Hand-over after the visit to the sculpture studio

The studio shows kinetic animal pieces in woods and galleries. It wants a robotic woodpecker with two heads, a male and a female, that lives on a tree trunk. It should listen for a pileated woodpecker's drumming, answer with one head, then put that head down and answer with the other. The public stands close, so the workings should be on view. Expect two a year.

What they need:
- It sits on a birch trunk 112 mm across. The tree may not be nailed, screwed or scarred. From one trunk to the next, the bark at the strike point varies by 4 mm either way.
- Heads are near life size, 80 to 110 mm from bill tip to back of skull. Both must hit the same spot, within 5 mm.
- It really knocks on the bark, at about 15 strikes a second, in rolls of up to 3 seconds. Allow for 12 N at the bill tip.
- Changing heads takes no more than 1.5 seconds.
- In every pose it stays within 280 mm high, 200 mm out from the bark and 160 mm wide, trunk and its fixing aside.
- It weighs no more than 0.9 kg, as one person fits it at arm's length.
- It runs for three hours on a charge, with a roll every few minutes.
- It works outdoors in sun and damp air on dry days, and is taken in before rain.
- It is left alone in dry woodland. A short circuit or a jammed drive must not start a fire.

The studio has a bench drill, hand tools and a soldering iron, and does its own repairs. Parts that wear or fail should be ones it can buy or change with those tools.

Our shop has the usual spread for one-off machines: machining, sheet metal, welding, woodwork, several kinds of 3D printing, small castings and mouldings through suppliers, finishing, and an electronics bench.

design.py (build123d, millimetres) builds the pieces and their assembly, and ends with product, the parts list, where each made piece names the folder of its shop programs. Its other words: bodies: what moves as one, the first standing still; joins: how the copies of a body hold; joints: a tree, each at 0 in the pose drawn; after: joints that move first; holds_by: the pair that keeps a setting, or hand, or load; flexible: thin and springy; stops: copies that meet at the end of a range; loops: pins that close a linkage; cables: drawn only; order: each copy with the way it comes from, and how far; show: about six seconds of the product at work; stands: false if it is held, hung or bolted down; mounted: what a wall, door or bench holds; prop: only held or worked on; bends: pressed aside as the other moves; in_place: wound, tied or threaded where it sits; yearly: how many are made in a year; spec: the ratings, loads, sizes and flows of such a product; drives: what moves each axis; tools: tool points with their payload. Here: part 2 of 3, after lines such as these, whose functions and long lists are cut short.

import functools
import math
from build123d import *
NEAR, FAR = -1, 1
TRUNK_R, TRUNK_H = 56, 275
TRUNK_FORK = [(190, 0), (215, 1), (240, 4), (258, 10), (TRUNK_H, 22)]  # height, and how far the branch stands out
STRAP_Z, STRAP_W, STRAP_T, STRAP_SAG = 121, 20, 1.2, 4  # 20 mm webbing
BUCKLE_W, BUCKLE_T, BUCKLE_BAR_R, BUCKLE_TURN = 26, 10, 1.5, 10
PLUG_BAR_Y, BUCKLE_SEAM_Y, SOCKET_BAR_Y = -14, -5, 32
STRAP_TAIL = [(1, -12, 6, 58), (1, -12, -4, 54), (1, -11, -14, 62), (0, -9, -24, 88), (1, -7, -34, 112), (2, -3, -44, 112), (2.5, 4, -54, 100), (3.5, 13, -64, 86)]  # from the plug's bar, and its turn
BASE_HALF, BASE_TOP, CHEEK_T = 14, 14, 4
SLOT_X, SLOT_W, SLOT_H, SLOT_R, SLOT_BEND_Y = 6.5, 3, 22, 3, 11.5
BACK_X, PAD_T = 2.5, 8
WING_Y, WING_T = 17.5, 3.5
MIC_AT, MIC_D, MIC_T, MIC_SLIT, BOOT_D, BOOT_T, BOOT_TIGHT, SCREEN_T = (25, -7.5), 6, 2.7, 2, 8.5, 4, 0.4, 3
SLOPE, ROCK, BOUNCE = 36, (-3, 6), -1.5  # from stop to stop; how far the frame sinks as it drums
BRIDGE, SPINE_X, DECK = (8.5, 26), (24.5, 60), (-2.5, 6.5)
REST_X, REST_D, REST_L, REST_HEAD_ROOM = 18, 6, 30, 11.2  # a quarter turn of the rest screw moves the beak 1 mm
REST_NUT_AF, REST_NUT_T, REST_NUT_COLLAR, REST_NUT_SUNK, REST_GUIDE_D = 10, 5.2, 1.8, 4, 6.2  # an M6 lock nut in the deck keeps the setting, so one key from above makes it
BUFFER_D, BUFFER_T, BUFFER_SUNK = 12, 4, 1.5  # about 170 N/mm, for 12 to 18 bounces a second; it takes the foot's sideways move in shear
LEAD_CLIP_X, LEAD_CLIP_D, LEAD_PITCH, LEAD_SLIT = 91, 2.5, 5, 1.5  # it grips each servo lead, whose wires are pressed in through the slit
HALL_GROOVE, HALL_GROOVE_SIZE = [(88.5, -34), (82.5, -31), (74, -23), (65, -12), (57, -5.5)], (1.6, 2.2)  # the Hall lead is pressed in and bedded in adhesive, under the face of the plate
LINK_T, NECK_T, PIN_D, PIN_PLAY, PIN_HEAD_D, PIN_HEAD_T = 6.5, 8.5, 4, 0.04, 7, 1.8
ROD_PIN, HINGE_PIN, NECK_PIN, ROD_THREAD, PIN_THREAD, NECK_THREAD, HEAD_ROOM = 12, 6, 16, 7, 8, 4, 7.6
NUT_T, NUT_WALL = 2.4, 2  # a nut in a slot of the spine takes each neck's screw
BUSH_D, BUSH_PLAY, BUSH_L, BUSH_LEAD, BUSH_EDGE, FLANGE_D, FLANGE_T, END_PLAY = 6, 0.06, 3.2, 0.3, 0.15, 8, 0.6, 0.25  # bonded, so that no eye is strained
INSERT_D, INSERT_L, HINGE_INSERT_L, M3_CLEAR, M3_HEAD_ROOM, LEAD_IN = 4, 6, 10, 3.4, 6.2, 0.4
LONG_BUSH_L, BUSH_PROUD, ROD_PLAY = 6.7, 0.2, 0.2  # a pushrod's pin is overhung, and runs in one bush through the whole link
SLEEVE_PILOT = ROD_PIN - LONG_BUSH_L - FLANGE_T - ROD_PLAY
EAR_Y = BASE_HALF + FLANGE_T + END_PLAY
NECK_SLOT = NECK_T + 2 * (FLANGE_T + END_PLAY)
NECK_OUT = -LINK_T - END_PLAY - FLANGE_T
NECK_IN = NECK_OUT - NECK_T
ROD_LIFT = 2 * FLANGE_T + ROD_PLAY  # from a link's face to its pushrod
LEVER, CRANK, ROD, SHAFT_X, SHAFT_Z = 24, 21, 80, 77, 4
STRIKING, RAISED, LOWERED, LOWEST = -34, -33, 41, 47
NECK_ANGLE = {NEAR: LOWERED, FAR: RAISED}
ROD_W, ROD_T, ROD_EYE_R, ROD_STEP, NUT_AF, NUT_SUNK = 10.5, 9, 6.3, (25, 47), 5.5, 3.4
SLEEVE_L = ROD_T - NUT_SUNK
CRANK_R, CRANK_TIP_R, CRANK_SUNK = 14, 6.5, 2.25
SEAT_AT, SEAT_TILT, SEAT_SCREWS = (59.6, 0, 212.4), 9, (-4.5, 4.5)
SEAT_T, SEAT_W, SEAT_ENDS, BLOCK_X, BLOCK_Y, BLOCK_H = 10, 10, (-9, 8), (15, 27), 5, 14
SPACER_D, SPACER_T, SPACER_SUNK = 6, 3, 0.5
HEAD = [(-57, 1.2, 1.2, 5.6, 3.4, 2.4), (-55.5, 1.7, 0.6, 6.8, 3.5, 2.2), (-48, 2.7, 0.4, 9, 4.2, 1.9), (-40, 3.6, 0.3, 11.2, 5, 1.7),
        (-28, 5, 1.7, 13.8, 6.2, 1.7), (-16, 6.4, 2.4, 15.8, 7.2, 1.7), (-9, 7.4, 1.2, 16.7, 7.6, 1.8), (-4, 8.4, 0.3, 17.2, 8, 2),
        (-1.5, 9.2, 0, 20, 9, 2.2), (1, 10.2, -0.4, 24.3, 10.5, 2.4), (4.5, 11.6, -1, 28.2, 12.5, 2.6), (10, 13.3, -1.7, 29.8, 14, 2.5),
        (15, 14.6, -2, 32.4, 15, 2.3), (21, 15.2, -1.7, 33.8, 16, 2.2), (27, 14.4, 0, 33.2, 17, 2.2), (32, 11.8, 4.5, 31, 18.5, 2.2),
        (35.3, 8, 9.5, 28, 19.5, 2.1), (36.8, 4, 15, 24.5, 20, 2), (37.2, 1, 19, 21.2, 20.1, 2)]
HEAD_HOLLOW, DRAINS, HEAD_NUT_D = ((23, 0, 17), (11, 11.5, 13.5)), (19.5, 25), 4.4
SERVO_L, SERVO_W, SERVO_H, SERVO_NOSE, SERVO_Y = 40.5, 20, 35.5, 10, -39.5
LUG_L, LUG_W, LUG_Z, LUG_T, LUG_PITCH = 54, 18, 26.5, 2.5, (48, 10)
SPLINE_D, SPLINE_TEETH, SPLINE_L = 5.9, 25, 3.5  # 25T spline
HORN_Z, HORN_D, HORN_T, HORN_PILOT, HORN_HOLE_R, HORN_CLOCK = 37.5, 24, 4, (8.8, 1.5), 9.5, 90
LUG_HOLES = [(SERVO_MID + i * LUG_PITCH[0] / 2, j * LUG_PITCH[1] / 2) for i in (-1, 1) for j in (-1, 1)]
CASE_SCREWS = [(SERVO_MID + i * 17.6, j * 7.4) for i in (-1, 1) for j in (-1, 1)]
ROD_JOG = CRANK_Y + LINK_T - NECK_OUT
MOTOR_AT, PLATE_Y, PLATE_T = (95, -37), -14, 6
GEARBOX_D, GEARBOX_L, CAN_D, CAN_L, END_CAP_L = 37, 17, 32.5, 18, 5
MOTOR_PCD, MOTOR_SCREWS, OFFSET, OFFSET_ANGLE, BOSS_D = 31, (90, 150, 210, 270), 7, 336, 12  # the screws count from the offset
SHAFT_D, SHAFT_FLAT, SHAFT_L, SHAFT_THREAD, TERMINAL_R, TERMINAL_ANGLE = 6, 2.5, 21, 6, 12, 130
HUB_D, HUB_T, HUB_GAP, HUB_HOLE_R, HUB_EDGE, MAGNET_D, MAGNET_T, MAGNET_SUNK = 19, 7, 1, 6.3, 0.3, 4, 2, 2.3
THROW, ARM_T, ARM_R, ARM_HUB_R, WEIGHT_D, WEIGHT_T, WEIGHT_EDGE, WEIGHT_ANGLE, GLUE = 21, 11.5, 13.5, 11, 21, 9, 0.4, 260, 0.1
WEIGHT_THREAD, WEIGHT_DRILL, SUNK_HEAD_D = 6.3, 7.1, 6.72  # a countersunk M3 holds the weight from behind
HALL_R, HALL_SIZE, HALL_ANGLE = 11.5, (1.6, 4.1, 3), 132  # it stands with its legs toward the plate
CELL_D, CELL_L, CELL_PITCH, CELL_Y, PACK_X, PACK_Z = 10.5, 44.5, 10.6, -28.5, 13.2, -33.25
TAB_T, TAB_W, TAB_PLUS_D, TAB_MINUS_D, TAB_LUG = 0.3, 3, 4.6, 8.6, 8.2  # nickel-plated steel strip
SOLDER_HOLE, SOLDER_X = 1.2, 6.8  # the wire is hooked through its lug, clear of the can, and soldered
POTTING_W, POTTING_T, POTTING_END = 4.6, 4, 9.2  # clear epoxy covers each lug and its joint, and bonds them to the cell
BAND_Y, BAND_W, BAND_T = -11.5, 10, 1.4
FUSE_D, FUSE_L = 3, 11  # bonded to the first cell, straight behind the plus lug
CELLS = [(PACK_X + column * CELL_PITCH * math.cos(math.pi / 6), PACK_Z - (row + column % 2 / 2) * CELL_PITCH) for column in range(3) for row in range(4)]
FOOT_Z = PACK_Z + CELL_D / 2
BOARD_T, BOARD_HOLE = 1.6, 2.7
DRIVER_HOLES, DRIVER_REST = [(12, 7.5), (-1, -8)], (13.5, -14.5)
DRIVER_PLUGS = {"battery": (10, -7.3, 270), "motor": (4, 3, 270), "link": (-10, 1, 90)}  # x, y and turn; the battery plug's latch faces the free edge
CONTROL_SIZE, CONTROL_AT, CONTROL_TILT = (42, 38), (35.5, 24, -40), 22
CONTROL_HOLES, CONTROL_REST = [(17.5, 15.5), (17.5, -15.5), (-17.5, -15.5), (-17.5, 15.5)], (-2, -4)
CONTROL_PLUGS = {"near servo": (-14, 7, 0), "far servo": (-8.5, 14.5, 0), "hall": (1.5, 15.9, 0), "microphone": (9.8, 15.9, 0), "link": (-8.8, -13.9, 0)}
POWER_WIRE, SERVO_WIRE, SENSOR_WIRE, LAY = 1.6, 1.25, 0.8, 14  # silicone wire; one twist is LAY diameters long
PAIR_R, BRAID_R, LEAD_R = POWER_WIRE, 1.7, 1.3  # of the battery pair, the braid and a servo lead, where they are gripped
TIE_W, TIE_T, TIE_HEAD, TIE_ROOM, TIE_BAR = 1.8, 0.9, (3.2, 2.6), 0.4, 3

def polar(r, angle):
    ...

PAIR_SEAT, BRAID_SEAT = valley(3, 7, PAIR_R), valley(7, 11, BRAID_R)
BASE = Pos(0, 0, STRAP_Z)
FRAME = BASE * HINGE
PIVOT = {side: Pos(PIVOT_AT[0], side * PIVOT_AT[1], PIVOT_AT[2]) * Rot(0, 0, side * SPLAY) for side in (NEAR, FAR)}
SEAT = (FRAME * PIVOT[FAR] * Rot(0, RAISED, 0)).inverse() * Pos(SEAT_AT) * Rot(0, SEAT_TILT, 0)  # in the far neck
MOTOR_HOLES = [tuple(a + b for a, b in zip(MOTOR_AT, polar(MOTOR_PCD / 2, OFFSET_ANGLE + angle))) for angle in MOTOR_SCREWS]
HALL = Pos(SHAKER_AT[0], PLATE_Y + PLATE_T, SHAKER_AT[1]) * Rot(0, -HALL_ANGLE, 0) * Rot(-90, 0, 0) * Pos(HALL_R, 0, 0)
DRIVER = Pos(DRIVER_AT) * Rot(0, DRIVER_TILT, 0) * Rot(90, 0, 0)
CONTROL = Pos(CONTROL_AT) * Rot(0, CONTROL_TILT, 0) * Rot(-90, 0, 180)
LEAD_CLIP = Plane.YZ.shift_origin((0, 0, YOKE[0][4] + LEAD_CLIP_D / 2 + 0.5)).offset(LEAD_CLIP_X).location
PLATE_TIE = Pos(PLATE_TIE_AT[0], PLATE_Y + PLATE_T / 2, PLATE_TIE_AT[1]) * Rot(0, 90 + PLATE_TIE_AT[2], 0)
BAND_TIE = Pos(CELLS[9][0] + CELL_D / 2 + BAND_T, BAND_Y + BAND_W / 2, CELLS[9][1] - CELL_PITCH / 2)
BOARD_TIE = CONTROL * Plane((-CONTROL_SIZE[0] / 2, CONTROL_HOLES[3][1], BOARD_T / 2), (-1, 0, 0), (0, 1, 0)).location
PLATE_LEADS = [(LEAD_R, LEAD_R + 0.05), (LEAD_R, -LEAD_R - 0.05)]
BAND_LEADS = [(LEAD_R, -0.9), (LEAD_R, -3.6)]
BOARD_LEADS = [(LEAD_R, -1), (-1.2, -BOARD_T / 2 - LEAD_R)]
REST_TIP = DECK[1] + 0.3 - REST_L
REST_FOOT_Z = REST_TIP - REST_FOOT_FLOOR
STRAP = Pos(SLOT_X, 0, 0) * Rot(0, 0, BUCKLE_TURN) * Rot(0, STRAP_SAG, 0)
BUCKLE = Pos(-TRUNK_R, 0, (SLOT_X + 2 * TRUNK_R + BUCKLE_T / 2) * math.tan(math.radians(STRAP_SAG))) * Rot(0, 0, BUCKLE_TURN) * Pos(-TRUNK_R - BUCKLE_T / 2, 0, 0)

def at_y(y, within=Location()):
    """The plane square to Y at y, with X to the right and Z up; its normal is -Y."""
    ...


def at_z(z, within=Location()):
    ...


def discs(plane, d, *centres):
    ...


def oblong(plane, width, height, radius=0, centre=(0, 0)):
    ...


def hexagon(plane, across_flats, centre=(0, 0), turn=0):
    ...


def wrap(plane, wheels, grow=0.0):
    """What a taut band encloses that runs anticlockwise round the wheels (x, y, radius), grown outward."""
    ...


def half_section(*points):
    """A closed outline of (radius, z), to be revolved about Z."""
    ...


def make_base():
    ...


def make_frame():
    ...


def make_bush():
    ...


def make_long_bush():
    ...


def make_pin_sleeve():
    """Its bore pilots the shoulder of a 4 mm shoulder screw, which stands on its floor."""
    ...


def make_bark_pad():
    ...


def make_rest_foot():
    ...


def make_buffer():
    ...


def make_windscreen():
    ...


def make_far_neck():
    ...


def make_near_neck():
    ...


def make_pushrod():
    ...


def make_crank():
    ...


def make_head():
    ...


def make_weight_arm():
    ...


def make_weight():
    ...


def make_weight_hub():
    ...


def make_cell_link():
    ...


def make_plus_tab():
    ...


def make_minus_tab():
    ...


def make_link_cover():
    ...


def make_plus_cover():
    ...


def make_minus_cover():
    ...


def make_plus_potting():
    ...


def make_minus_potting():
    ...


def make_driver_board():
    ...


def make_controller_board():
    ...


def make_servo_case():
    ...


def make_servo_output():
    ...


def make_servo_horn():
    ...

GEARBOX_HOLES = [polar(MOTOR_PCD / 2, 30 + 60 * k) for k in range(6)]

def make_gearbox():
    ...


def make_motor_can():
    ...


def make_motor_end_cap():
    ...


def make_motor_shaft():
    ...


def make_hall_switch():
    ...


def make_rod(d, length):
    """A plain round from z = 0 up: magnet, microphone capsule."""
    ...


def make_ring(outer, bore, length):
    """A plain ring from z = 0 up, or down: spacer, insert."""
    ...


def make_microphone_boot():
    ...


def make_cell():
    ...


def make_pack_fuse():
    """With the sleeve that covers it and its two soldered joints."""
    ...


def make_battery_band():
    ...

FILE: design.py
def cable_tie(bar, thickness, leads):
    """Drawn tight round the leads and the bar that they lie on, and cut off at its head."""
    bend, half = 0.3, thickness / 2
    inset = bend / math.sqrt(2)
    back, front = ([(x, side * (half - inset), bend) for side in (-1, 1)] for x in (inset - bar, -inset))
    wheels = [back[0], *(front[:1] if leads[1][0] > 0 else []), *[(*at, LEAD_R) for at in leads[::-1]], front[1], back[1]]
    with BuildPart() as tie:
        extrude(wrap(Plane.XY, wheels, TIE_T) - wrap(Plane.XY, wheels), amount=TIE_W / 2, both=True)
        extrude(oblong(Plane.XY, *TIE_HEAD, 0.4, (-bar / 2, half + TIE_T / 2 + TIE_HEAD[1] / 2)), amount=TIE_HEAD[0] / 2, both=True)
    return tie.part


def make_plate_tie():
    return cable_tie(TIE_BAR, PLATE_T, PLATE_LEADS)


def make_band_tie():
    return cable_tie(BAND_T, BAND_W, BAND_LEADS)


def make_board_tie():
    """It passes through the controller's free corner hole."""
    return cable_tie(CONTROL_SIZE[0] / 2 + CONTROL_HOLES[3][0] - math.sqrt(BOARD_HOLE**2 - TIE_W**2) / 2, BOARD_T, BOARD_LEADS)


def make_trunk():
    with BuildPart() as trunk:
        extrude(discs(Plane.XY, 2 * TRUNK_R), amount=TRUNK_FORK[0][0])
        sections = []
        for z, out in TRUNK_FORK:
            with BuildSketch(at_z(z), mode=Mode.PRIVATE) as section:
                with Locations((-out / 2, 0)):
                    Ellipse(TRUNK_R + out / 2, TRUNK_R)
            sections.append(section.sketch)
        loft(sections)
    return trunk.part


def make_strap():
    bend, trunk = SLOT_X - SLOT_R, (-TRUNK_R, 0, TRUNK_R)
    bars = [(0, SOCKET_BAR_Y), (0, PLUG_BAR_Y)]
    wheels = [(bend, -SLOT_BEND_Y, SLOT_R), (bend, SLOT_BEND_Y, SLOT_R), trunk, *[(*tuple((BUCKLE * Pos(bar)).position)[:2], BUCKLE_BAR_R) for bar in bars], trunk]
    low, buckle, high = at_z(-STRAP_W), at_z(-STRAP_W - BUCKLE.position.Z, BUCKLE), 3 * STRAP_W
    with BuildPart() as strap:
        extrude(wrap(low, wheels, STRAP_T) - wrap(low, wheels), amount=high)
        # Each end loops round its bar of the buckle, and the loose end hangs down
        extrude(oblong(buckle, BUCKLE_T, SOCKET_BAR_Y - PLUG_BAR_Y, 0, (0, (SOCKET_BAR_Y + PLUG_BAR_Y) / 2)), amount=high, mode=Mode.SUBTRACT)
        extrude(discs(buckle, 2 * (BUCKLE_BAR_R + STRAP_T + 0.3), *bars), amount=high)
        extrude(oblong(buckle, STRAP_T, 15, 0, (-BUCKLE_BAR_R - STRAP_T / 2 - 0.1, PLUG_BAR_Y - 7.5)), amount=high)
        extrude(discs(buckle, 2 * BUCKLE_BAR_R, *bars), amount=high, mode=Mode.SUBTRACT)
        with Locations(STRAP):
            Box(6 * TRUNK_R, 4 * TRUNK_R, STRAP_W, mode=Mode.INTERSECT)
        loft([oblong(Plane(BUCKLE * Pos(x, PLUG_BAR_Y + y, z) * Rot(0, 0, turn)), STRAP_W, STRAP_T) for x, y, z, turn in STRAP_TAIL])
    return strap.part


def make_buckle_socket():
    """The buckle's origin is in its middle plane; y runs along the strap and z across it."""
    mouth, end = BUCKLE_SEAM_Y, SOCKET_BAR_Y
    with BuildPart() as socket:
        extrude(oblong(at_y(mouth), BUCKLE_T, BUCKLE_W + 2, 3.5), amount=mouth - end - 3)
        extrude(discs(Plane.YZ.offset(0.5), 9, (end - 5, BUCKLE_W / 2)), amount=3)
        extrude(discs(Plane.YZ, 2, (end - 5, BUCKLE_W / 2 + 2.4)), amount=BUCKLE_T, mode=Mode.SUBTRACT)
        extrude(oblong(at_y(mouth), BUCKLE_T - 4, BUCKLE_W - 2, 1), amount=-28, mode=Mode.SUBTRACT)
        extrude(discs(Plane.YZ, 17, (mouth + 17, BUCKLE_W / 2 + 4), (mouth + 17, -BUCKLE_W / 2 - 4)), amount=BUCKLE_T, both=True, mode=Mode.SUBTRACT)
        extrude(oblong(Plane.YZ, 12, STRAP_W + 1.5, 0, (end + 2, 0)), amount=BUCKLE_T, both=True, mode=Mode.SUBTRACT)
        extrude(discs(Plane.XY, 2 * BUCKLE_BAR_R, (0, end)), amount=BUCKLE_W / 2, both=True)
    return socket.part


def make_buckle_plug():
    mouth, end = BUCKLE_SEAM_Y, PLUG_BAR_Y
    with BuildPart() as plug:
        extrude(oblong(at_y(mouth), BUCKLE_T, BUCKLE_W + 2, 3.5), amount=mouth - end + 3)
        extrude(oblong(Plane.YZ, 12, STRAP_W + 1.5, 0, (end - 2, 0)), amount=BUCKLE_T, both=True, mode=Mode.SUBTRACT)
        extrude(discs(Plane.XY, 2 * BUCKLE_BAR_R, (0, end)), amount=BUCKLE_W / 2, both=True)
        with BuildSketch(Plane.YZ):
            with Locations((mouth, 0)):
                Polygon((0, 9), (24, 8.5), (24, 10), (15, 13), (11.5, 13), (11.5, 11), (0, 11.5), align=None)
                Rectangle(22, 4, align=(Align.MIN, Align.CENTER))
            mirror(about=Plane.XZ)
        extrude(amount=BUCKLE_T / 2 - 2.2, both=True)
    return plug.part


# ---------------------------------------------------------------- standard fasteners

def make_button_screw(d, length):
    """ISO 7380"""
    head_d, head_t, key = {3: (5.7, 1.65, 2), 6: (10.5, 3.3, 4)}[d]
    with BuildPart() as screw:
        with BuildSketch(Plane.XZ):
            with BuildLine():
                Polyline((0.4 * d, head_t), (0, head_t), (0, -length), (0.4 * d, -length), (d / 2, 0.1 * d - length), (d / 2, 0), (head_d / 2, 0), (head_d / 2, 0.15 * head_t))
                RadiusArc((head_d / 2, 0.15 * head_t), (0.4 * d, head_t), -0.65 * head_d)
            make_face()
        revolve(axis=Axis.Z)
        extrude(hexagon(at_z(head_t), key), amount=-0.6 * head_t, mode=Mode.SUBTRACT)
    return screw.part


def make_sunk_screw(length):
    """ISO 10642, M3; its origin is on the head's top."""
    with BuildPart() as screw:
        revolve(half_section((0, 0), (0, -length), (1.2, -length), (1.5, 0.3 - length), (1.5, 1.5 - SUNK_HEAD_D / 2), (SUNK_HEAD_D / 2, 0)), Axis.Z)
        extrude(hexagon(Plane.XY, 2), amount=-1.1, mode=Mode.SUBTRACT)
    return screw.part


def make_pan_screw(d, length, head_d, head_t, point):
    """Pan head with a cross recess: ISO 7045, or a tapping screw"""
    with BuildPart() as screw:
        revolve(half_section((0, -length), (max(d / 2 - point / 2, 0.2), -length), (d / 2, point - length), (d / 2, 0), (head_d / 2, 0),
                             (head_d / 2, 0.55 * head_t), (0.33 * head_d, head_t), (0, head_t)), Axis.Z)
        for size in ((0.5 * head_d, 0.5), (0.5, 0.5 * head_d)):
            extrude(oblong(at_z(head_t), *size), amount=-0.6 * head_t, mode=Mode.SUBTRACT)
    return screw.part


def make_shoulder_screw(shoulder, thread=PIN_THREAD):
    """Its origin is on the shoulder's face."""
    r, top = (PIN_D - PIN_PLAY) / 2, shoulder + PIN_HEAD_T
    with BuildPart() as screw:
        revolve(half_section((0, -thread), (1.2, -thread), (1.5, 0.3 - thread), (1.5, 0), (r - 0.1, 0), (r, 0.1), (r, shoulder), (PIN_HEAD_D / 2, shoulder),
                             (PIN_HEAD_D / 2, top - 0.3), (PIN_HEAD_D / 2 - 0.3, top), (0, top)), Axis.Z)
        extrude(oblong(at_z(top), PIN_HEAD_D, 0.8), amount=-0.9, mode=Mode.SUBTRACT)
    return screw.part


def make_set_screw(d, length):
    with BuildPart() as screw:
        revolve(half_section((0, 0), (0, -length), (0.38 * d, -length), (d / 2, 0.12 * d - length), (d / 2, 0)), Axis.Z)
        extrude(hexagon(Plane.XY, d / 2), amount=-d / 2, mode=Mode.SUBTRACT)
    return screw.part


def make_nut(d, across_flats, height, collar=0.0):
    with BuildPart() as nut:
        extrude(hexagon(Plane.XY, across_flats), amount=height)
        if collar:
            revolve(half_section((0, height), (across_flats / 2 - 0.15, height), (across_flats / 2 - 0.55, height + collar), (0, height + collar)), Axis.Z)
        Hole(d / 2)
    return nut.part


# ---------------------------------------------------------------- where the pieces lie

def lever_pin(neck):
    return polar(LEVER, 90 - neck)


def crank_angle(neck):
    """The crank's angle above the frame that holds the neck at this angle."""
    x, z = lever_pin(neck)
    span = math.hypot(SHAFT_X - x, SHAFT_Z - z)
    return math.degrees(math.atan2(z - SHAFT_Z, x - SHAFT_X) % math.tau - math.acos((span**2 + CRANK**2 - ROD**2) / (2 * span * CRANK)))


def on_side(side, at, y, angle=0.0):
    """A place on one side's link plane, with Z outward and X turned up by the angle."""
    return FRAME * PIVOT[side] * Pos(at[0], side * y, at[1]) * Rot(0, -angle, 0) * Rot(-side * 90, 0, 0)


def rod_place(side):
    (x0, z0), (x, z) = lever_pin(NECK_ANGLE[side]), polar(CRANK, crank_angle(NECK_ANGLE[side]))
    return on_side(side, (x0, z0), NECK_OUT + ROD_LIFT, math.degrees(math.atan2(SHAFT_Z + z - z0, SHAFT_X + x - x0)))


def seat_place(side):
    seat = Plane(SEAT)
    origin, along, up = (Vector(v.X, side * v.Y, v.Z) for v in (seat.origin, seat.x_dir, seat.z_dir))
    return NECK[side] * Plane(origin, along, up).location


SIDES, FLIP = (NEAR, FAR), Rot(180, 0, 0)
NECK = {side: FRAME * PIVOT[side] * Rot(0, NECK_ANGLE[side], 0) for side in SIDES}
SERVO = {side: on_side(side, (SHAFT_X, SHAFT_Z), SERVO_Y) for side in SIDES}
OUTPUT = {side: on_side(side, (SHAFT_X, SHAFT_Z), SERVO_Y, crank_angle(NECK_ANGLE[side])) for side in SIDES}
CRANKS = {side: OUTPUT[side] * Pos(0, 0, HORN_Z + HORN_T) for side in SIDES}
RODS = {side: rod_place(side) for side in SIDES}
EYES = [RODS[side] * Pos(x, 0, z) for side in SIDES for x, z in ((0, 0), (ROD, ROD_JOG))]
SEATS = {side: seat_place(side) for side in SIDES}
HEADS = {NEAR: SEATS[NEAR] * Pos(0, 0, SPACER_T - SPACER_SUNK), FAR: SEATS[FAR]}
KNUCKLE = {side: FRAME * Pos(0, side * BASE_HALF, 0) * Rot(-side * 90, 0, 0) for side in SIDES}
SPINE = {side: on_side(side, (0, 0), -LINK_T - NECK_SLOT - NUT_WALL) for side in SIDES}
MOTOR = FRAME * Pos(MOTOR_AT[0], PLATE_Y, MOTOR_AT[1]) * Rot(0, -OFFSET_ANGLE, 0) * Rot(-90, 0, 0)
END_CAP = MOTOR * Pos(0, 0, -GEARBOX_L - CAN_L) * Rot(0, 0, OFFSET_ANGLE - TERMINAL_ANGLE)
SHAKER = MOTOR * Pos(OFFSET, 0, 0) * Rot(0, 0, OFFSET_ANGLE - SLOPE - WEIGHT_ANGLE)  # the weight hangs down
HUB = SHAKER * Pos(0, 0, PLATE_T + HUB_GAP)
ARM = HUB * Pos(0, 0, HUB_T)
MICROPHONE = BASE * Pos(MIC_AT[0], WING_Y + WING_T - SCREEN_T - BOOT_T, MIC_AT[1]) * Rot(-90, 0, 0)

# The cells in series, from the pack's plus; every second one has its plus on the near side. A wire links the eighth to the ninth.
SERIES = [3, 2, 1, 0, 4, 5, 6, 7, 8, 9, 10, 11]


def cell_end(k, side, toward=0.0):
    """The near or far end of the k-th cell of the series, with Z outward and X at an angle."""
    x, z = CELLS[SERIES[k]]
    return BASE * Pos(x, CELL_Y + CELL_L * (side == FAR), z) * Rot(0, -toward, 0) * Rot(-side * 90, 0, 0)


def link_place(k):
    (x0, z0), (x, z) = CELLS[SERIES[k]], CELLS[SERIES[k + 1]]
    return cell_end(k, NEAR if k % 2 else FAR, math.degrees(math.atan2(z - z0, x - x0)))


# The lugs point away from the neighbouring cells
PLUS_TABS = [cell_end(0, NEAR, -85), cell_end(8, NEAR, 145)]
MINUS_TABS = [cell_end(11, NEAR, -85), cell_end(7, NEAR, -90)]
FUSE = PLUS_TABS[0] * Pos(SOLDER_X, 0, -POTTING_T / 2) * FLIP

if __name__ == "__main__":
    head, bush, crank, pushrod, cell, link = make_head(), make_bush(), make_crank(), make_pushrod(), make_cell(), make_cell_link()
    long_bush, pin_sleeve, plus_potting, minus_potting = make_long_bush(), make_pin_sleeve(), make_plus_potting(), make_minus_potting()
    servo_case, servo_output, servo_horn = make_servo_case(), make_servo_output(), make_servo_horn()
    rod_pin, hinge_pin, neck_pin = make_shoulder_screw(ROD_PIN, ROD_THREAD), make_shoulder_screw(HINGE_PIN), make_shoulder_screw(NECK_PIN, NECK_THREAD)
    screw, long_screw, insert = make_button_screw(3, 8), make_button_screw(3, 16), make_ring(INSERT_D, 3, -INSERT_L)
    board_screw, case_screw = make_pan_screw(2.2, 8, 4.2, 1.8, 1.8), make_pan_screw(2, 20, 4, 1.6, 0.3)
    head_nut, link_cover = make_ring(HEAD_NUT_D, 3, -INSERT_L), make_link_cover()
    lock_nut, spacer = make_nut(3, NUT_AF, NUT_T, 1.6), make_ring(SPACER_D, 3.2, SPACER_T)
    assembly = Compound(children=[
        Pos(-TRUNK_R, 0, 0) * make_trunk(),  # Trunk-1
        BASE * make_strap(),  # Strap-1
        BASE * BUCKLE * make_buckle_socket(),  # Buckle socket-1
        BASE * BUCKLE * make_buckle_plug(),  # Buckle plug-1
        BASE * make_base(),  # Base-1
        *[BASE * Pos(0, 0, z) * make_bark_pad() for z in (BASE_TOP - PAD_T, FOOT_Z)],  # Bark pad
        FRAME * Pos(REST_X, 0, REST_FOOT_Z - BUFFER_T) * make_buffer(),  # Buffer-1
        MICROPHONE * make_microphone_boot(),  # Microphone boot-1
        MICROPHONE * Pos(0, 0, BOOT_T - MIC_T) * make_rod(MIC_D, MIC_T),  # Microphone-1
        MICROPHONE * Pos(0, 0, BOOT_T) * make_windscreen(),  # Windscreen-1
        *[cell_end(k, NEAR if k % 2 else FAR) * FLIP * cell for k in range(12)],  # Cell
        *[link_place(k) * link for k in range(11) if k != 7],  # Cell link
        *[place * make_plus_tab() for place in PLUS_TABS],  # Plus tab
        *[place * make_minus_tab() for place in MINUS_TABS],  # Minus tab
        *[link_place(k) * Pos(0, 0, TAB_T) * link_cover for k in range(11) if k != 7],  # Link cover
        *[place * Pos(0, 0, TAB_T) * make_plus_cover() for place in PLUS_TABS],  # Plus cover
        *[place * Pos(0, 0, TAB_T) * make_minus_cover() for place in MINUS_TABS],  # Minus cover
        *[place * plus_potting for place in PLUS_TABS],  # Plus potting
        *[place * minus_potting for place in MINUS_TABS],  # Minus potting
        FUSE * make_pack_fuse(),  # Pack fuse-1
        BASE * make_battery_band(),  # Battery band-1
        BASE * DRIVER * make_driver_board(),  # Driver board-1
        BASE * CONTROL * make_controller_board(),  # Controller board-1
        *[BASE * DRIVER * Pos(*at, BOARD_T) * board_screw for at in DRIVER_HOLES],  # Board screw
        *[BASE * CONTROL * Pos(*at, BOARD_T) * board_screw for at in CONTROL_HOLES[:2]],  # Board screw
        FRAME * make_frame(),  # Frame-1
        *[KNUCKLE[side] * make_ring(INSERT_D, 3, -HINGE_INSERT_L) for side in SIDES],  # Hinge insert
        *[SPINE[side] * Rot(0, 0, 30) * FLIP * make_nut(3, NUT_AF, NUT_T) for side in SIDES],  # Neck nut
        *[SERVO[side] * Pos(*at, LUG_Z) * insert for side in SIDES for at in LUG_HOLES],  # Insert
        *[HEADS[side] * Pos(x, 0, 0) * FLIP * head_nut for side in SIDES for x in SEAT_SCREWS],  # Head nut
        *[KNUCKLE[side] * Pos(0, 0, EAR_Y - BASE_HALF) * FLIP * bush for side in SIDES],  # Bush
        *[on_side(side, (0, 0), NECK_OUT) * bush for side in SIDES],  # Bush
        *[on_side(side, (0, 0), NECK_IN) * FLIP * bush for side in SIDES],  # Bush
        *[eye * Pos(0, 0, -ROD_LIFT) * long_bush for eye in EYES],  # Long bush
        *[KNUCKLE[side] * Rot(0, 0, 130) * hinge_pin for side in SIDES],  # Hinge screw
        *[eye * Pos(0, 0, SLEEVE_PILOT - FLANGE_T) * FLIP * rod_pin for eye in EYES],  # Rod screw
        *[SPINE[side] * neck_pin for side in SIDES],  # Neck screw
        *[eye * FLIP * pin_sleeve for eye in EYES],  # Pin sleeve
        *[eye * Pos(0, 0, SLEEVE_L) * lock_nut for eye in EYES],  # Lock nut
        FRAME * Pos(REST_X, 0, DECK[0] + REST_NUT_SUNK) * Rot(0, 0, 30) * FLIP * make_nut(REST_D, REST_NUT_AF, REST_NUT_T, REST_NUT_COLLAR),  # Rest nut-1
        FRAME * Pos(REST_X, 0, REST_TIP + REST_L) * make_button_screw(REST_D, REST_L),  # Rest screw-1
        FRAME * Pos(REST_X, 0, REST_FOOT_Z) * make_rest_foot(),  # Rest foot-1
        *[SERVO[side] * servo_case for side in SIDES],  # Servo case
        *[SERVO[side] * Pos(*at, 1.8) * FLIP * case_screw for side in SIDES for at in CASE_SCREWS],  # Servo case screw
        *[OUTPUT[side] * servo_output for side in SIDES],  # Servo output
        *[OUTPUT[side] * Pos(0, 0, HORN_Z) * servo_horn for side in SIDES],  # Servo horn
        *[CRANKS[side] * crank for side in SIDES],  # Crank
        *[RODS[side] * pushrod for side in SIDES],  # Pushrod
        *[SERVO[side] * Pos(*at, LUG_Z + LUG_T) * screw for side in SIDES for at in LUG_HOLES],  # Screw
        *[CRANKS[side] * Pos(*polar(HORN_HOLE_R, HORN_CLOCK + turn), LINK_T - CRANK_SUNK) * screw for side in SIDES for turn in (0, 180)],  # Screw
        *[CRANKS[side] * Pos(0, 0, HORN_PILOT[1]) * screw for side in SIDES],  # Screw
        *[FRAME * Pos(x, PLATE_Y + PLATE_T - 2, z) * Rot(-90, 0, 0) * screw for x, z in MOTOR_HOLES],  # Screw
        NECK[NEAR] * make_near_neck(),  # Near neck-1
        NECK[FAR] * make_far_neck(),  # Far neck-1
        HEADS[NEAR] * Rot(0, -SEAT_TILT, 0) * head,  # Emerald head-1
        HEADS[FAR] * Rot(0, -SEAT_TILT, 0) * head,  # Lime head-1
        *[SEATS[NEAR] * Pos(x, 0, -SPACER_SUNK) * spacer for x in SEAT_SCREWS],  # Head spacer
        *[SEATS[side] * Pos(x, 0, -SEAT_T) * FLIP * long_screw for side in SIDES for x in SEAT_SCREWS],  # Long screw
        MOTOR * make_gearbox(),  # Gearbox-1
        MOTOR * make_motor_can(),  # Motor can-1
        END_CAP * make_motor_end_cap(),  # Motor end cap-1
        SHAKER * make_motor_shaft(),  # Motor shaft-1
        HUB * make_weight_hub(),  # Weight hub-1
        HUB * Pos(SHAFT_FLAT + 6, 0, HUB_T / 2) * Rot(0, 90, 0) * make_set_screw(3, 6),  # Set screw-1
        HUB * Pos(MAGNET_SUNK - HUB_D / 2, 0, HUB_T / 2) * Rot(0, -90, 0) * make_rod(MAGNET_D, MAGNET_T),  # Magnet-1
        ARM * make_weight_arm(),  # Weight arm-1
        ARM * Pos(THROW, 0, 0) * make_weight(),  # Weight-1
        ARM * Pos(THROW, 0, ARM_T) * make_sunk_screw(8),  # Weight screw-1
        ARM * Pos(0, 0, ARM_T) * screw,  # Screw-19
        *[ARM * Pos(0, side * HUB_HOLE_R, ARM_T) * long_screw for side in SIDES],  # Long screw
        FRAME * HALL * make_hall_switch(),  # Hall switch-1
        FRAME * PLATE_TIE * make_plate_tie(),  # Plate tie-1
        BASE * BAND_TIE * make_band_tie(),  # Band tie-1
        BASE * BOARD_TIE * make_board_tie(),  # Board tie-1
    ])


# ---------------------------------------------------------------- harness

def pins(board, plug, count, pitch=2.54):
    """For each pin of a plug: the wire's way out, from the pad up to above the housing."""
    place = BASE * board * Pos(*plug[:2], BOARD_T) * Rot(0, 0, plug[2])
    return [[("base", (place * Pos((k - (count - 1) / 2) * pitch, 0, z)).position) for z in (0, 5)] for k in range(count)]


def route(body, *points, within=Location()):
    return [(body, (within * Pos(p)).position) for p in points]


def wire(d, points):
    """One white wire on a smooth curve through the points."""
    curve = Edge.make_spline([p for _, p in points])
    runs = [0.0]
    for (_, a), (_, b) in zip(points, points[1:]):
        runs.append(runs[-1] + (b - a).length)
    ways = [Vector(curve.geom_adaptor().DN(run, 1)).normalized() for run in runs]
    return {"d": d, "finish": "#ece8df plastic", "through": [[body, [round(v, 2) for v in p], [round(v, 3) for v in w]] for (body, p), w in zip(points, ways)]}


def twisted(d, middle, starts, ends):
    """Wires twisted about a route; each has its own way out of a terminal at the start and into one at the end."""
    curve, count = Edge.make_spline([p for _, p in middle]), len(starts)
    steps = round(4 * curve.length / (LAY * d))
    stations, across = [], starts[0][-1][1] - sum((start[-1][1] for start in starts), Vector()) / count
    for i in range(steps + 1):
        at, along = curve @ (i / steps), curve % (i / steps)
        across = (across - along * across.dot(along)).normalized()
        stations.append((min(middle, key=lambda m: (m[1] - at).length)[0], at, across, along.cross(across)))
    last = ends[0][-1][1] - sum((end[-1][1] for end in ends), Vector()) / count
    twist = 360 * round(steps / 4) + math.degrees(math.atan2(last.dot(stations[-1][3]), last.dot(stations[-1][2])))
    wires = []
    for k, (start, end) in enumerate(zip(starts, ends)):
        turns = [polar(d / 2 / math.sin(math.pi / count), twist * i / steps + 360 * k / count) for i in range(steps + 1)]
        wires.append(wire(d, start + [(body, at + u * x + v * y) for (body, at, u, v), (x, y) in zip(stations, turns)] + end[::-1]))
    return wires


def grommet(side):
    return [route("frame", (-SERVO_NOSE - 3, y, 4), (-SERVO_NOSE - 6, y, 4), within=SERVO[side]) for y in (-SERVO_WIRE, 0, SERVO_WIRE)]

def lug(tab, face, *points):
    """From a lug's front or back, out through its potting."""
    return route("base", (SOLDER_X, 0, TAB_T * (face > 0)), within=tab) + route("base", *points)


def held(body, place, at, *stations):
    """Straight through a clip or tie."""
    return route(body, *[(*at, z) for z in stations], within=place)


def under_band(seat, *beyond):
    return route("base", *[(seat[0], BAND_Y + y, seat[1]) for y in (0, BAND_W / 2, BAND_W)], within=BASE) + route("base", *beyond)


def servo_lead(side, along_plate, loop, across, to_plug):
    """From the servo by the clip and the plate's tie, in a short loop on the near side of the weight to the band's tie, and round the sweep to the board's tie."""
    k = SIDES.index(side)
    middle = (route("frame", (98, side * 4.4, 8.7), within=FRAME) + held("frame", FRAME * LEAD_CLIP, (side * LEAD_PITCH / 2, 0), 2.5, -2.5) + route("frame", *along_plate, within=FRAME)
              + held("frame", FRAME * PLATE_TIE, PLATE_LEADS[k], -2, 2) + route("base", *loop) + held("base", BASE * BAND_TIE, BAND_LEADS[k], -2, 2) + route("base", *across)
              + held("base", BASE * BOARD_TIE, BOARD_LEADS[k], -2, 2) + route("base", *to_plug, within=BASE * CONTROL))
    return twisted(SERVO_WIRE, middle, grommet(side), pins(CONTROL, CONTROL_PLUGS[f"{('near', 'far')[k]} servo"], 3))


def terminal(sign, *points):
    return route("frame", (sign * TERMINAL_R, 0, -END_CAP_L - 3), within=END_CAP) + route("frame", *points)


# Supply and drivers
#   14.4 V, 0.8 Ah, under 2 A at work and 6.5 A at most for 0.3 s: twelve NiMH cells with a fast 4 A fuse on their plus lug, which a short (11 to 18 A) opens
#       within 0.1 s; battery pair (0.33 mm2, JST VH, 10 A) to the driver board: two transistors block a reversed battery and cut the whole robot off, by the
#       main switch or when the pack stays under 12 V; they then stay off, at 8 uA, until the switch is turned off for two seconds and on again;
#       the braid (Molex SL, 3 A, behind a 2.5 A fuse) takes this rail and ground to the controller board and brings back the motor's PWM
#   6 V, 3 A: step-down converter on the controller board, for both servos; the controller turns it on for 10 s at most, and then off for a minute
#   5 V, 0.1 A: regulator on the controller board, for the microcontroller, microphone amplifier, lean trimmer and Hall switch
#   gearmotor (0.4 A drumming, 1.2 A rated, 4.8 A at its peak; the PWM is held to 12 V, and ends 0.3 s after the last Hall pulse):
#       high-side transistor and flywheel diode on the driver board; motor pair (0.33 mm2, Micro-Fit 3.0)
#   servos (2.8 A stalled, one at a time; potentiometer and driver inside): a timer output each, clocked by a resonator; a twisted three-wire lead each,
#       with a keyed, latching KK 254 housing crimped on in place of the hobby plug
#   Hall switch: interrupt input, three twisted wires (JST PH); microphone: amplifier and analogue input, twisted pair (JST PH)
# Every lead gets its plug on the bench, and is then laid into its clip, groove or slit from the side, under the band, or in its ties.
CABLES = [
    *twisted(POWER_WIRE, under_band(PAIR_SEAT, (16, 3.5, 47.5), (18, 6, 42.5), (21.5, 3, 38.5), (26, -5, 38), (31.5, -17, 40.5), (35.5, -28, 45), (39.5, -35, 52), (45, -37, 57), (52, -39, 63),
                                    (59, -40, 70), (64, -41, 79), (64, -41, 90), (59, -42, 100), (52, -45, 108), (44, -49, 112.5), (36, -53, 111.5), (29, -53, 107.5), (26, -48, 105)),
             [route("base", (0, 0, FUSE_L), within=FUSE), lug(MINUS_TABS[0], -1, (31.7, -25.5, 48.8), (28.8, -22, 46.3), (23.5, -20.3, 44.3), (18.8, -18, 45.7), (16.8, -14.5, 48.3))],
             pins(DRIVER, DRIVER_PLUGS["battery"], 2, 3.96)),
    wire(POWER_WIRE, lug(PLUS_TABS[0], -1) + route("base", (0, 0, 0), within=FUSE)),
    wire(POWER_WIRE, lug(MINUS_TABS[1], 1, (22.8, -30.4, 46.5), (25, -31, 55), (26, -31, 67), (26, -31, 82), (26, -30.4, 89)) + lug(PLUS_TABS[1], 1)),
    *twisted(POWER_WIRE, route("base", (20.5, -48, 118), (25, -56, 125), (35, -57, 130.5), (46, -53, 127), (56, -51, 120), (63, -52, 112))
             + route("frame", (66, -54, 100), (68, -57, 88), (69, -61, 77), (70, -64, 69)),
             pins(DRIVER, DRIVER_PLUGS["motor"], 2, 3), [terminal(1, (76.5, -61, 68.5), (80.5, -64.5, 68.8), (83.3, -67.5, 64.5), (81.5, -69.5, 59.2), (76.3, -69.5, 58), (72, -67.5, 62)), terminal(-1, (76.5, -61.5, 44.5), (75, -64, 51), (72, -64.5, 60))]),
    *twisted(POWER_WIRE, route("base", (7.5, -49, 112), (12, -57, 103), (20, -54, 89), (23, -46, 76), (23, -42, 62), (21, -40, 49), (20, -35, 40), (21, -28, 37.5), (24.5, -21.5, 39.8), (28, -17, 46))
             + under_band(BRAID_SEAT, (29, 10, 48.5), (29, 23, 46.5), (32, 36, 49.5), (35, 40, 58)), pins(DRIVER, DRIVER_PLUGS["link"], 3), pins(CONTROL, CONTROL_PLUGS["link"], 3)),
    *servo_lead(NEAR, [(82, -3, 8.4), (75.5, -4.5, 4), (70, -6, -4), (65.3, -6.3, -12.5), (62.3, -6.8, -20), (63.7, -9.1, -26)],
                [(54.7, -10.5, 66), (51.7, -11.5, 60.5), (47, -11.5, 58.5), (42.3, -10, 61), (40, -8, 66)],
                [(40, -5.5, 77.5), (41, 0, 81), (43.5, 7.5, 81.5), (47.5, 15, 79.5), (53, 20.5, 77.5), (58.5, 23.2, 79.5)],
                [(-22.3, 21.5, 2), (-21.5, 24, 7.5), (-19.5, 22, 14), (-17, 16.5, 18.5), (-14.8, 10.5, 18.5), (-14, 7.4, 14.5), (-14, 7, 10.5)]),
    *servo_lead(FAR, [(81, 1.7, 8.6), (73, -1, 6), (66.5, -4.5, -1.5), (61.5, -6.1, -8.5), (58, -7.6, -15), (60, -11.3, -21.5), (63.9, -12.3, -25.9)],
                [(54.5, -14, 64.5), (52.3, -16, 57.5), (47.5, -16.5, 53.5), (42.5, -15, 56), (40, -12, 62.5)],
                [(39.7, -9, 78.5), (40.5, -4, 84), (43, 4, 86), (47, 12, 85), (51.5, 18.5, 82.5), (56, 22, 82)],
                [(-19, 21.5, -0.5), (-17.3, 25, 4), (-15, 25.5, 10.5), (-12.5, 23, 16.5), (-9.9, 18.5, 18.3), (-8.6, 15.1, 15), (-8.5, 14.5, 10.5)]),
    *twisted(SENSOR_WIRE, route("frame", *[(x, PLATE_Y + PLATE_T - 1.2, z) for x, z in HALL_GROOVE[:-1]], (59.5, -9, -7), (56.7, -6, -5.6), (54.5, 1, -6.3), (52, 10, -8), within=FRAME)
             + route("base", (49, 20, 106), (45, 28, 108), (42.5, 35.5, 107), (40.5, 38, 101)),
             [route("frame", (0, y, HUB_GAP + (HUB_T - HALL_SIZE[2]) / 2), (0, y - 0.5, 1), (0, y / 2 - 2.5, -0.8), within=FRAME * HALL) for y in (-1.27, 0, 1.27)], pins(CONTROL, CONTROL_PLUGS["hall"], 3, 2)),
    *twisted(SENSOR_WIRE, route("base", (26.3, 10.2, 112.6), (29.5, 9, 110.3), (33.5, 11.5, 108.5), (35, 19, 109), (33.5, 29, 110.5), (32, 36.5, 109), (32.5, 38, 103)),
             [route("base", (x, 0, BOOT_T - MIC_T), (x, 0, -2), within=MICROPHONE) for x in (-0.8, 0.8)], pins(CONTROL, CONTROL_PLUGS["microphone"], 2, 2)),
]

# ---------------------------------------------------------------- product


def copies(piece, *numbers):
    return [f"{piece}-{n}" for n in numbers]


def point(place, *at):
    return [round(v, 3) for v in (place * Pos(*at or (0, 0, 0))).position]


def way(place, sign=1):
    return [round(sign * v, 5) for v in Plane(place).z_dir]


def tapped(d, pitch, start, end, male=False):
    return {"male": male, "d": d, "pitch": pitch, "from": list(start), "to": list(end)}


def printed(folder):
    return {"folder": folder, "material": "ASA", "finish": "#f3edd2 plastic"}


def shoulder_screw(length, thread=PIN_THREAD):
    return {"bought": f"slotted shoulder screw {PIN_D} x {length}, thread M3 x {thread}, nylon patch", "material": "stainless steel 303", "finish": "stainless steel",
            "threads": [tapped(3, 0.5, (0, 0, 0), (0, 0, -thread), True)]}


def black_stainless(name):
    return {"bought": name, "material": "stainless steel 304", "finish": "blackened steel"}


def put(names, place=None, travel=20, sign=1):
    """A step that comes along the Z of a place."""
    return {"put": names, "from": way(place, sign), "travel": travel} if place else {"put": names}


SERVO_UNIT = "high-torque digital standard servo 40 x 20 x 37, 180 deg travel, 6 V 2.8 A, coreless motor, steel gears 350:1, potentiometer, stall 3 N m, 40 rpm"
MOTOR_UNIT = "37 mm spur gearmotor 12 V 1.2 A, brushed DC motor with suppression capacitors, 6.3:1, 1300 rpm at its rated 0.045 N m, D-shaft with M3 in its end"
BUCKLE_UNIT = "side-release buckle for 20 mm webbing"
POTTING = {"bought": "clear epoxy potting resin", "material": "resin", "finish": "clear"}
CABLE_TIE = {"bought": "cable tie 71 x 1.8, UV-stabilised", "material": "PA6", "finish": "#ece8df plastic", "flexible": True}
NAME = {NEAR: "near", FAR: "far"}
HEAD_NAME = {NEAR: "Emerald head-1", FAR: "Lime head-1"}
BEAK = {side: point(HEADS[side] * Rot(0, -SEAT_TILT, 0), HEAD[0][0], 0, HEAD[0][4]) for side in SIDES}
SWING = round(crank_angle(RAISED) - crank_angle(LOWERED), 1)
TAP = {NEAR: 0.9, FAR: 0.6}  # how far the frame rocks up before the leaning beak meets the bark
SERVO_RANGE = {side: [round(crank_angle(end) - crank_angle(NECK_ANGLE[side]), 1) for end in (LOWEST, STRIKING)] for side in SIDES}


def linkage(side):
    """The copies of one side, by the body that carries them."""
    n = 1 + (side == FAR)
    pair, name = (2 * n - 1, 2 * n), NAME[side]
    return {
        f"{name} crank": [f"Servo output-{n}", f"Servo horn-{n}", f"Crank-{n}", f"Long bush-{2 * n}", *copies("Screw", 7 + 2 * n, 8 + 2 * n, 12 + n)],
        f"{name} pushrod": [f"Pushrod-{n}", *copies("Rod screw", *pair), *copies("Pin sleeve", *pair), *copies("Lock nut", *pair)],
        f"{name} neck": [f"{name.title()} neck-1", HEAD_NAME[side], *copies("Bush", 2 + n, 4 + n), f"Long bush-{2 * n - 1}", *copies("Head nut", *pair),
                         *copies("Long screw", *pair), *(copies("Head spacer", 1, 2) if side == NEAR else [])],
    }


def linkage_joints(side):
    name, axis = NAME[side], way(SERVO[side], -side)
    # Both heads strike the same spot, so one is lowered before the other rises; only the controller keeps them apart
    first = {"after": {"far servo": -SWING}} if side == NEAR else {}
    return [
        {"name": f"{name} servo", "type": "hinge", "on": "frame", "moves": f"{name} crank", "at": point(CRANKS[side]), "axis": axis, "range": SERVO_RANGE[side], **first},
        {"name": f"{name} crank pin", "type": "hinge", "on": f"{name} crank", "moves": f"{name} pushrod", "at": point(RODS[side], ROD, 0, ROD_JOG - ROD_LIFT - LONG_BUSH_L / 2), "axis": axis},
        {"name": f"{name} neck", "type": "hinge", "on": "frame", "moves": f"{name} neck", "at": point(on_side(side, (0, 0), NECK_OUT - NECK_T / 2)), "axis": axis},
    ]


def linkage_steps(side):
    n = 1 + (side == FAR)
    name, out, seat, eye = NAME[side], SERVO[side], SEATS[side], (2 * n - 1, 2 * n)
    spacers = [put(copies("Head spacer", 1, 2), seat)] if side == NEAR else []
    return [
        {"group": f"{name} head", "steps": [put([HEAD_NAME[side]]), put(copies("Head nut", *eye), seat, 12, -1)]},
        {"group": f"{name} neck", "steps": [
            put([f"{name.title()} neck-1"]), put([f"Bush-{2 + n}", f"Long bush-{eye[0]}"], out), put([f"Bush-{4 + n}"], out, 20, -1),
            *spacers, put([f"@{name} head"], seat), put(copies("Long screw", *eye), seat, 20, -1)]},
        put([f"@{name} neck"], FRAME, 40),
        put([f"Neck screw-{n}"], out, 25),
        {"group": f"{name} pushrod", "steps": [put([f"Pushrod-{n}"]), put(copies("Pin sleeve", *eye), out, 20, -1), put(copies("Lock nut", *eye), out)]},
        {"group": f"{name} crank", "steps": [
            put([f"Crank-{n}"]), put([f"Long bush-{eye[1]}"], out), put([f"Servo horn-{n}"], out, 20, -1), put(copies("Screw", 7 + 2 * n, 8 + 2 * n), out),
            put([f"@{name} pushrod"], out), put([f"Rod screw-{eye[1]}"], out, 25, -1)]},
        put([f"@{name} crank"], out, 30),
        put([f"Screw-{12 + n}"], out),
        put([f"Rod screw-{eye[0]}"], out, 20, -1),
    ]


def servo_steps(side):
    n = 1 + (side == FAR)
    four = range(4 * n - 3, 4 * n + 1)
    return [
        put(copies("Insert", *four), SERVO[side]),
        {"group": f"{NAME[side]} servo", "steps": [put([f"Servo case-{n}", f"Servo output-{n}"]), put(copies("Servo case screw", *four), SERVO[side], 25, -1)]},
        put([f"@{NAME[side]} servo"], FRAME, 40),
        put(copies("Screw", *four), SERVO[side]),
    ]


AWAY, TOWARD, BEHIND = Rot(-90, 0, 0), Rot(90, 0, 0), Rot(0, -90, 0)
LINKS = [k for k in range(11) if k != 7]
NEIGHBOURS = [(a + 1, b + 1) for b in range(12) for a in range(b) if math.dist(CELLS[SERIES[a]], CELLS[SERIES[b]]) < CELL_PITCH + GLUE]
PACK_TABS = [("Plus tab-1", 1), ("Plus tab-2", 9), ("Minus tab-1", 12), ("Minus tab-2", 8)]

product = {
    "name": "The Woodiest, robotic woodpecker on a tree",
    "yearly": 2,
    "pieces": {
        "Base": printed("base"),
        "Frame": printed("frame"),
        "Near neck": printed("near_neck"),
        "Far neck": printed("far_neck"),
        "Pushrod": printed("pushrod"),
        "Crank": printed("crank"),
        "Weight arm": printed("weight_arm"),
        "Lime head": {"folder": "head", "material": "resin", "finish": "#62bd0a paint"},
        "Emerald head": {"folder": "head", "material": "resin", "finish": "#067a43 paint"},
        "Bush": {"folder": "bush", "material": "phosphor bronze", "finish": "bronze"},
        "Long bush": {"folder": "long_bush", "material": "phosphor bronze", "finish": "bronze"},
        "Pin sleeve": {"folder": "pin_sleeve", "material": "stainless steel 303", "finish": "stainless steel"},
        "Rest foot": {"folder": "rest_foot", "material": "brass C360", "finish": "brass"},
        "Weight": {"folder": "weight", "material": "brass C360", "finish": "brass", "threads": [tapped(3, 0.5, (0, 0, WEIGHT_T), (0, 0, WEIGHT_T - WEIGHT_THREAD))]},
        "Weight hub": {"folder": "weight_hub", "material": "brass C360", "finish": "brass",
                       "threads": [*(tapped(3, 0.5, (0, side * HUB_HOLE_R, HUB_T), (0, side * HUB_HOLE_R, 0)) for side in SIDES),
                                   tapped(3, 0.5, (HUB_D / 2, 0, HUB_T / 2), (SHAFT_D / 2, 0, HUB_T / 2))]},
        "Bark pad": {"folder": "bark_pad", "material": "rubber EPDM", "finish": "black rubber"},
        "Buffer": {"folder": "buffer", "material": "rubber", "finish": "black rubber"},  # polyurethane, 60 Shore A
        "Windscreen": {"folder": "windscreen", "material": "foam", "finish": "black foam"},
        "Cell link": {"folder": "cell_link", "material": "steel DC01", "finish": "nickel"},
        "Plus tab": {"folder": "plus_tab", "material": "steel DC01", "finish": "nickel"},
        "Minus tab": {"folder": "minus_tab", "material": "steel DC01", "finish": "nickel"},
        "Link cover": {"folder": "link_cover", "material": "FR4", "finish": "#cfcf9a plastic"},
        "Plus cover": {"folder": "plus_cover", "material": "FR4", "finish": "#cfcf9a plastic"},
        "Minus cover": {"folder": "minus_cover", "material": "FR4", "finish": "#cfcf9a plastic"},
        "Driver board": {"folder": "driver_board", "material": "FR4", "finish": "#0d7a2c plastic"},
        "Controller board": {"folder": "controller_board", "material": "FR4", "finish": "#0d7a2c plastic"},
        "Trunk": {"bought": "birch trunk, 112 mm across", "material": "maple", "finish": "#d9d1c3 paint", "prop": True},
        "Strap": {"bought": "polyester webbing strap 20 x 1.2", "material": "fabric", "finish": "black fabric", "grams": 10, "flexible": True},
        "Buckle socket": {"bought": BUCKLE_UNIT, "material": "acetal (POM)", "finish": "#17895a plastic", "grams": 6},
        "Buckle plug": {"bought": BUCKLE_UNIT, "material": "acetal (POM)", "finish": "black plastic", "grams": 4},
        "Battery band": {"bought": "hook-and-loop strap 10 x 1.4", "material": "fabric", "finish": "black fabric", "grams": 2, "flexible": True},
        "Cell": {"bought": "CELL AAA NiMH battery 1.2 V 0.8 Ah", "material": "steel DC01", "finish": "#9fd06a plastic", "grams": 12},
        "Pack fuse": {"bought": "axial fuse 2.4 x 7.1, fast, 4 A 125 V, in heat-shrink sleeve", "material": "bakelite", "finish": "#ece8df plastic", "grams": 0.3},
        "Plus potting": POTTING, "Minus potting": POTTING,
        "Plate tie": CABLE_TIE, "Band tie": CABLE_TIE, "Board tie": CABLE_TIE,
        "Microphone": {"bought": "electret microphone capsule 6 x 2.7", "material": "aluminium 5052-H32", "finish": "aluminium", "grams": 0.2},
        "Microphone boot": {"bought": "rubber holder for a 6 mm microphone capsule", "material": "rubber EPDM", "finish": "black rubber", "grams": 0.2},
        "Hall switch": {"bought": "Hall switch A1120, TO-92 flat, 5 V 4 mA", "material": "bakelite", "finish": "black plastic", "grams": 0.1},
        "Magnet": {"bought": "MAGNET 4x2"},
        "Servo case": {"bought": SERVO_UNIT, "material": "PA6-GF30", "finish": "black plastic", "grams": 58,
                       "threads": [tapped(2, 0.4, (*at, 1.8), (*at, 24)) for at in CASE_SCREWS]},
        "Servo output": {"bought": SERVO_UNIT, "material": "stainless steel 303", "finish": "steel", "grams": 2,
                         "threads": [tapped(3, 0.5, (0, 0, HORN_Z + SPLINE_L), (0, 0, HORN_Z + SPLINE_L - 8))]},
        "Servo case screw": {"bought": "ISO7045 M2x20", "finish": "stainless steel"},  # they come fitted in the servo
        "Servo horn": {"bought": "disc horn 24 mm for a 25T spline", "material": "aluminium 6061-T6", "finish": "#f3f0e4 paint", "grams": 4.5,
                       "threads": [tapped(3, 0.5, (*polar(HORN_HOLE_R, HORN_CLOCK + turn), HORN_T), (*polar(HORN_HOLE_R, HORN_CLOCK + turn), 0)) for turn in (0, 180)]},
        "Gearbox": {"bought": MOTOR_UNIT, "material": "zinc", "finish": "#6f7276 paint", "grams": 65, "threads": [tapped(3, 0.5, (*at, 0), (*at, -6)) for at in GEARBOX_HOLES]},
        "Motor can": {"bought": MOTOR_UNIT, "material": "steel DC01", "finish": "zinc steel", "grams": 62},
        "Motor end cap": {"bought": MOTOR_UNIT, "material": "PA6-GF30", "finish": "black plastic", "grams": 5},
        "Motor shaft": {"bought": MOTOR_UNIT, "material": "stainless steel 303", "finish": "steel", "grams": 8,
                        "threads": [tapped(3, 0.5, (0, 0, SHAFT_L), (0, 0, SHAFT_L - SHAFT_THREAD))]},
        "Hinge screw": shoulder_screw(HINGE_PIN),
        "Neck screw": shoulder_screw(NECK_PIN, NECK_THREAD),
        "Rod screw": shoulder_screw(ROD_PIN, ROD_THREAD),
        "Lock nut": black_stainless("ISO10511 M3"),
        "Neck nut": black_stainless("ISO4032 M3"),
        "Insert": {"bought": "INSERT M3x6"},
        "Hinge insert": {"bought": "INSERT M3x10"},
        "Head nut": {"bought": "knurled round nut for bonding, M3, 4.4 x 6", "material": "brass C360", "finish": "brass", "threads": [tapped(3, 0.5, (0, 0, 0), (0, 0, -INSERT_L))]},
        "Rest screw": black_stainless("ISO7380 M6x30"),
        "Rest nut": black_stainless("ISO7040 M6"),
        "Screw": black_stainless("ISO7380 M3x8, nylon patch"),
        "Long screw": black_stainless("ISO7380 M3x16, nylon patch"),
        "Weight screw": black_stainless("ISO10642 M3x8, nylon patch"),
        "Set screw": {"bought": "ISO4026 M3x6, nylon patch", "finish": "stainless steel"},
        "Board screw": {"bought": "TAPPING 2.2x8", "finish": "stainless steel"},
        "Head spacer": {"bought": "nylon spacer 3.2 x 6 x 3", "material": "PA6", "finish": "black plastic", "grams": 0.1},
    },
    "bodies": {
        "base": ["Base-1"],
        "frame": ["Frame-1", *copies("Insert", *range(1, 9)), *copies("Bush", 1, 2), *copies("Neck screw", 1, 2), *copies("Neck nut", 1, 2),
                  "Rest nut-1", "Rest screw-1", "Rest foot-1", "Plate tie-1",
                  *copies("Servo case", 1, 2), *copies("Servo case screw", *range(1, 9)), *copies("Screw", *range(1, 9), *range(15, 19)),
                  "Gearbox-1", "Motor can-1", "Motor end cap-1", "Hall switch-1"],
        "shaker": ["Motor shaft-1", "Weight hub-1", "Set screw-1", "Magnet-1", "Weight arm-1", "Weight-1", "Weight screw-1", "Screw-19", *copies("Long screw", 5, 6)],
        **linkage(NEAR), **linkage(FAR),
    },
    "joins": [
        # The strap runs through the base's slot, is laced round the plug's friction bar and is pulled to about 100 N; it has no knot
        ["Strap-1", "Base-1", "tie"], ["Strap-1", "Buckle socket-1", "sew"], ["Strap-1", "Buckle plug-1", "linked"],
        *[[name, "Base-1", "glue"] for name in ("Bark pad-1", "Bark pad-2", "Buffer-1", "Windscreen-1")],
        ["Microphone boot-1", "Base-1", "press"], ["Microphone-1", "Microphone boot-1", "press"],
        *[[f"Cell link-{n}", f"Cell-{k + end}", "weld"] for n, k in enumerate(LINKS, 1) for end in (1, 2)],
        *[[tab, f"Cell-{k}", "weld"] for tab, k in PACK_TABS],
        *[[*copies("Cell", *pair), "glue"] for pair in NEIGHBOURS],
        *[[tab.replace("tab", "potting"), f"Cell-{k}", "glue"] for tab, k in PACK_TABS], ["Pack fuse-1", "Cell-1", "glue"],
        *[[f"Link cover-{n}", f"Cell link-{n}", "glue"] for n in range(1, len(LINKS) + 1)], *[[tab.replace("tab", "cover"), tab, "glue"] for tab, _ in PACK_TABS],
        ["Plate tie-1", "Frame-1", "tie"], ["Band tie-1", "Battery band-1", "tie"], ["Board tie-1", "Controller board-1", "tie"],
        *[["Battery band-1", name, "tie"] for name in ("Base-1", *copies("Cell", 1, 8, 12))],
        *[[name, "Frame-1", "press"] for name in copies("Insert", *range(1, 9))], *[[name, "Base-1", "press"] for name in copies("Hinge insert", 1, 2)],
        *[[f"Head nut-{n}", HEAD_NAME[NEAR if n < 3 else FAR], "glue"] for n in range(1, 5)],
        # Epoxy holds bushes, sleeves, the frame's nuts and the rest screw's foot; the bushes of one pivot cure with a 4 mm gauge pin through them
        *[[f"Pin sleeve-{n}", f"Pushrod-{(n + 1) // 2}", "glue"] for n in range(1, 5)],
        *[[name, "Frame-1", "glue"] for name in (*copies("Neck nut", 1, 2), "Rest nut-1")], ["Rest foot-1", "Rest screw-1", "glue"],
        *[[f"Bush-{n}", seat, "glue"] for n, seat in enumerate(["Frame-1"] * 2 + ["Near neck-1", "Far neck-1"] * 2, 1)],
        *[[f"Long bush-{n}", seat, "glue"] for n, seat in enumerate(["Near neck-1", "Crank-1", "Far neck-1", "Crank-2"], 1)],
        # An elastic adhesive takes up the difference in expansion between brass and ASA
        ["Weight-1", "Weight arm-1", "glue"], ["Magnet-1", "Weight hub-1", "glue"], ["Hall switch-1", "Frame-1", "glue"],
    ],
    "joints": [
        # The frame's weight holds the rest screw's foot on its buffer, and the whirling weight throws it up until the beak meets the bark: that is its load.
        {"name": "rock", "type": "hinge", "on": "base", "moves": "frame", "at": point(FRAME), "axis": [0, -1, 0], "range": list(ROCK), "holds_by": "load", "after": {"far servo": -SWING}},
        {"name": "shaker", "type": "hinge", "on": "frame", "moves": "shaker", "at": point(SHAKER), "axis": [0, 1, 0]},  # it turns so that drag tightens its end screw
        *linkage_joints(NEAR), *linkage_joints(FAR),
    ],
    "loops": [{"between": [f"{NAME[side]} pushrod", f"{NAME[side]} neck"], "at": point(RODS[side], 0, 0, -ROD_LIFT - LONG_BUSH_L / 2), "axis": way(SERVO[side], -side)} for side in SIDES],
    "stops": [{"joint": "rock", "at": end, "between": ["Frame-1", "Base-1"]} for end in ROCK],
    "bends": [["Buffer-1", "Rest foot-1"]],
    "drives": [
        {"joint": "shaker", "by": ["Motor can-1", "Motor shaft-1"], "rated": 0.045, "peak": 0.25, "speed": 7800},
        # The servos are sized for the blows: 12 N at the beak is 1 N m at the crank
        *[{"joint": f"{NAME[side]} servo", "by": [f"Servo case-{n}", f"Servo output-{n}"], "rated": 1, "peak": 3, "speed": 240} for n, side in enumerate(SIDES, 1)],
    ],
    "tools": [{"on": HEAD_NAME[side], "at": BEAK[side], "payload_kg": 0} for side in SIDES],
    "cables": CABLES,
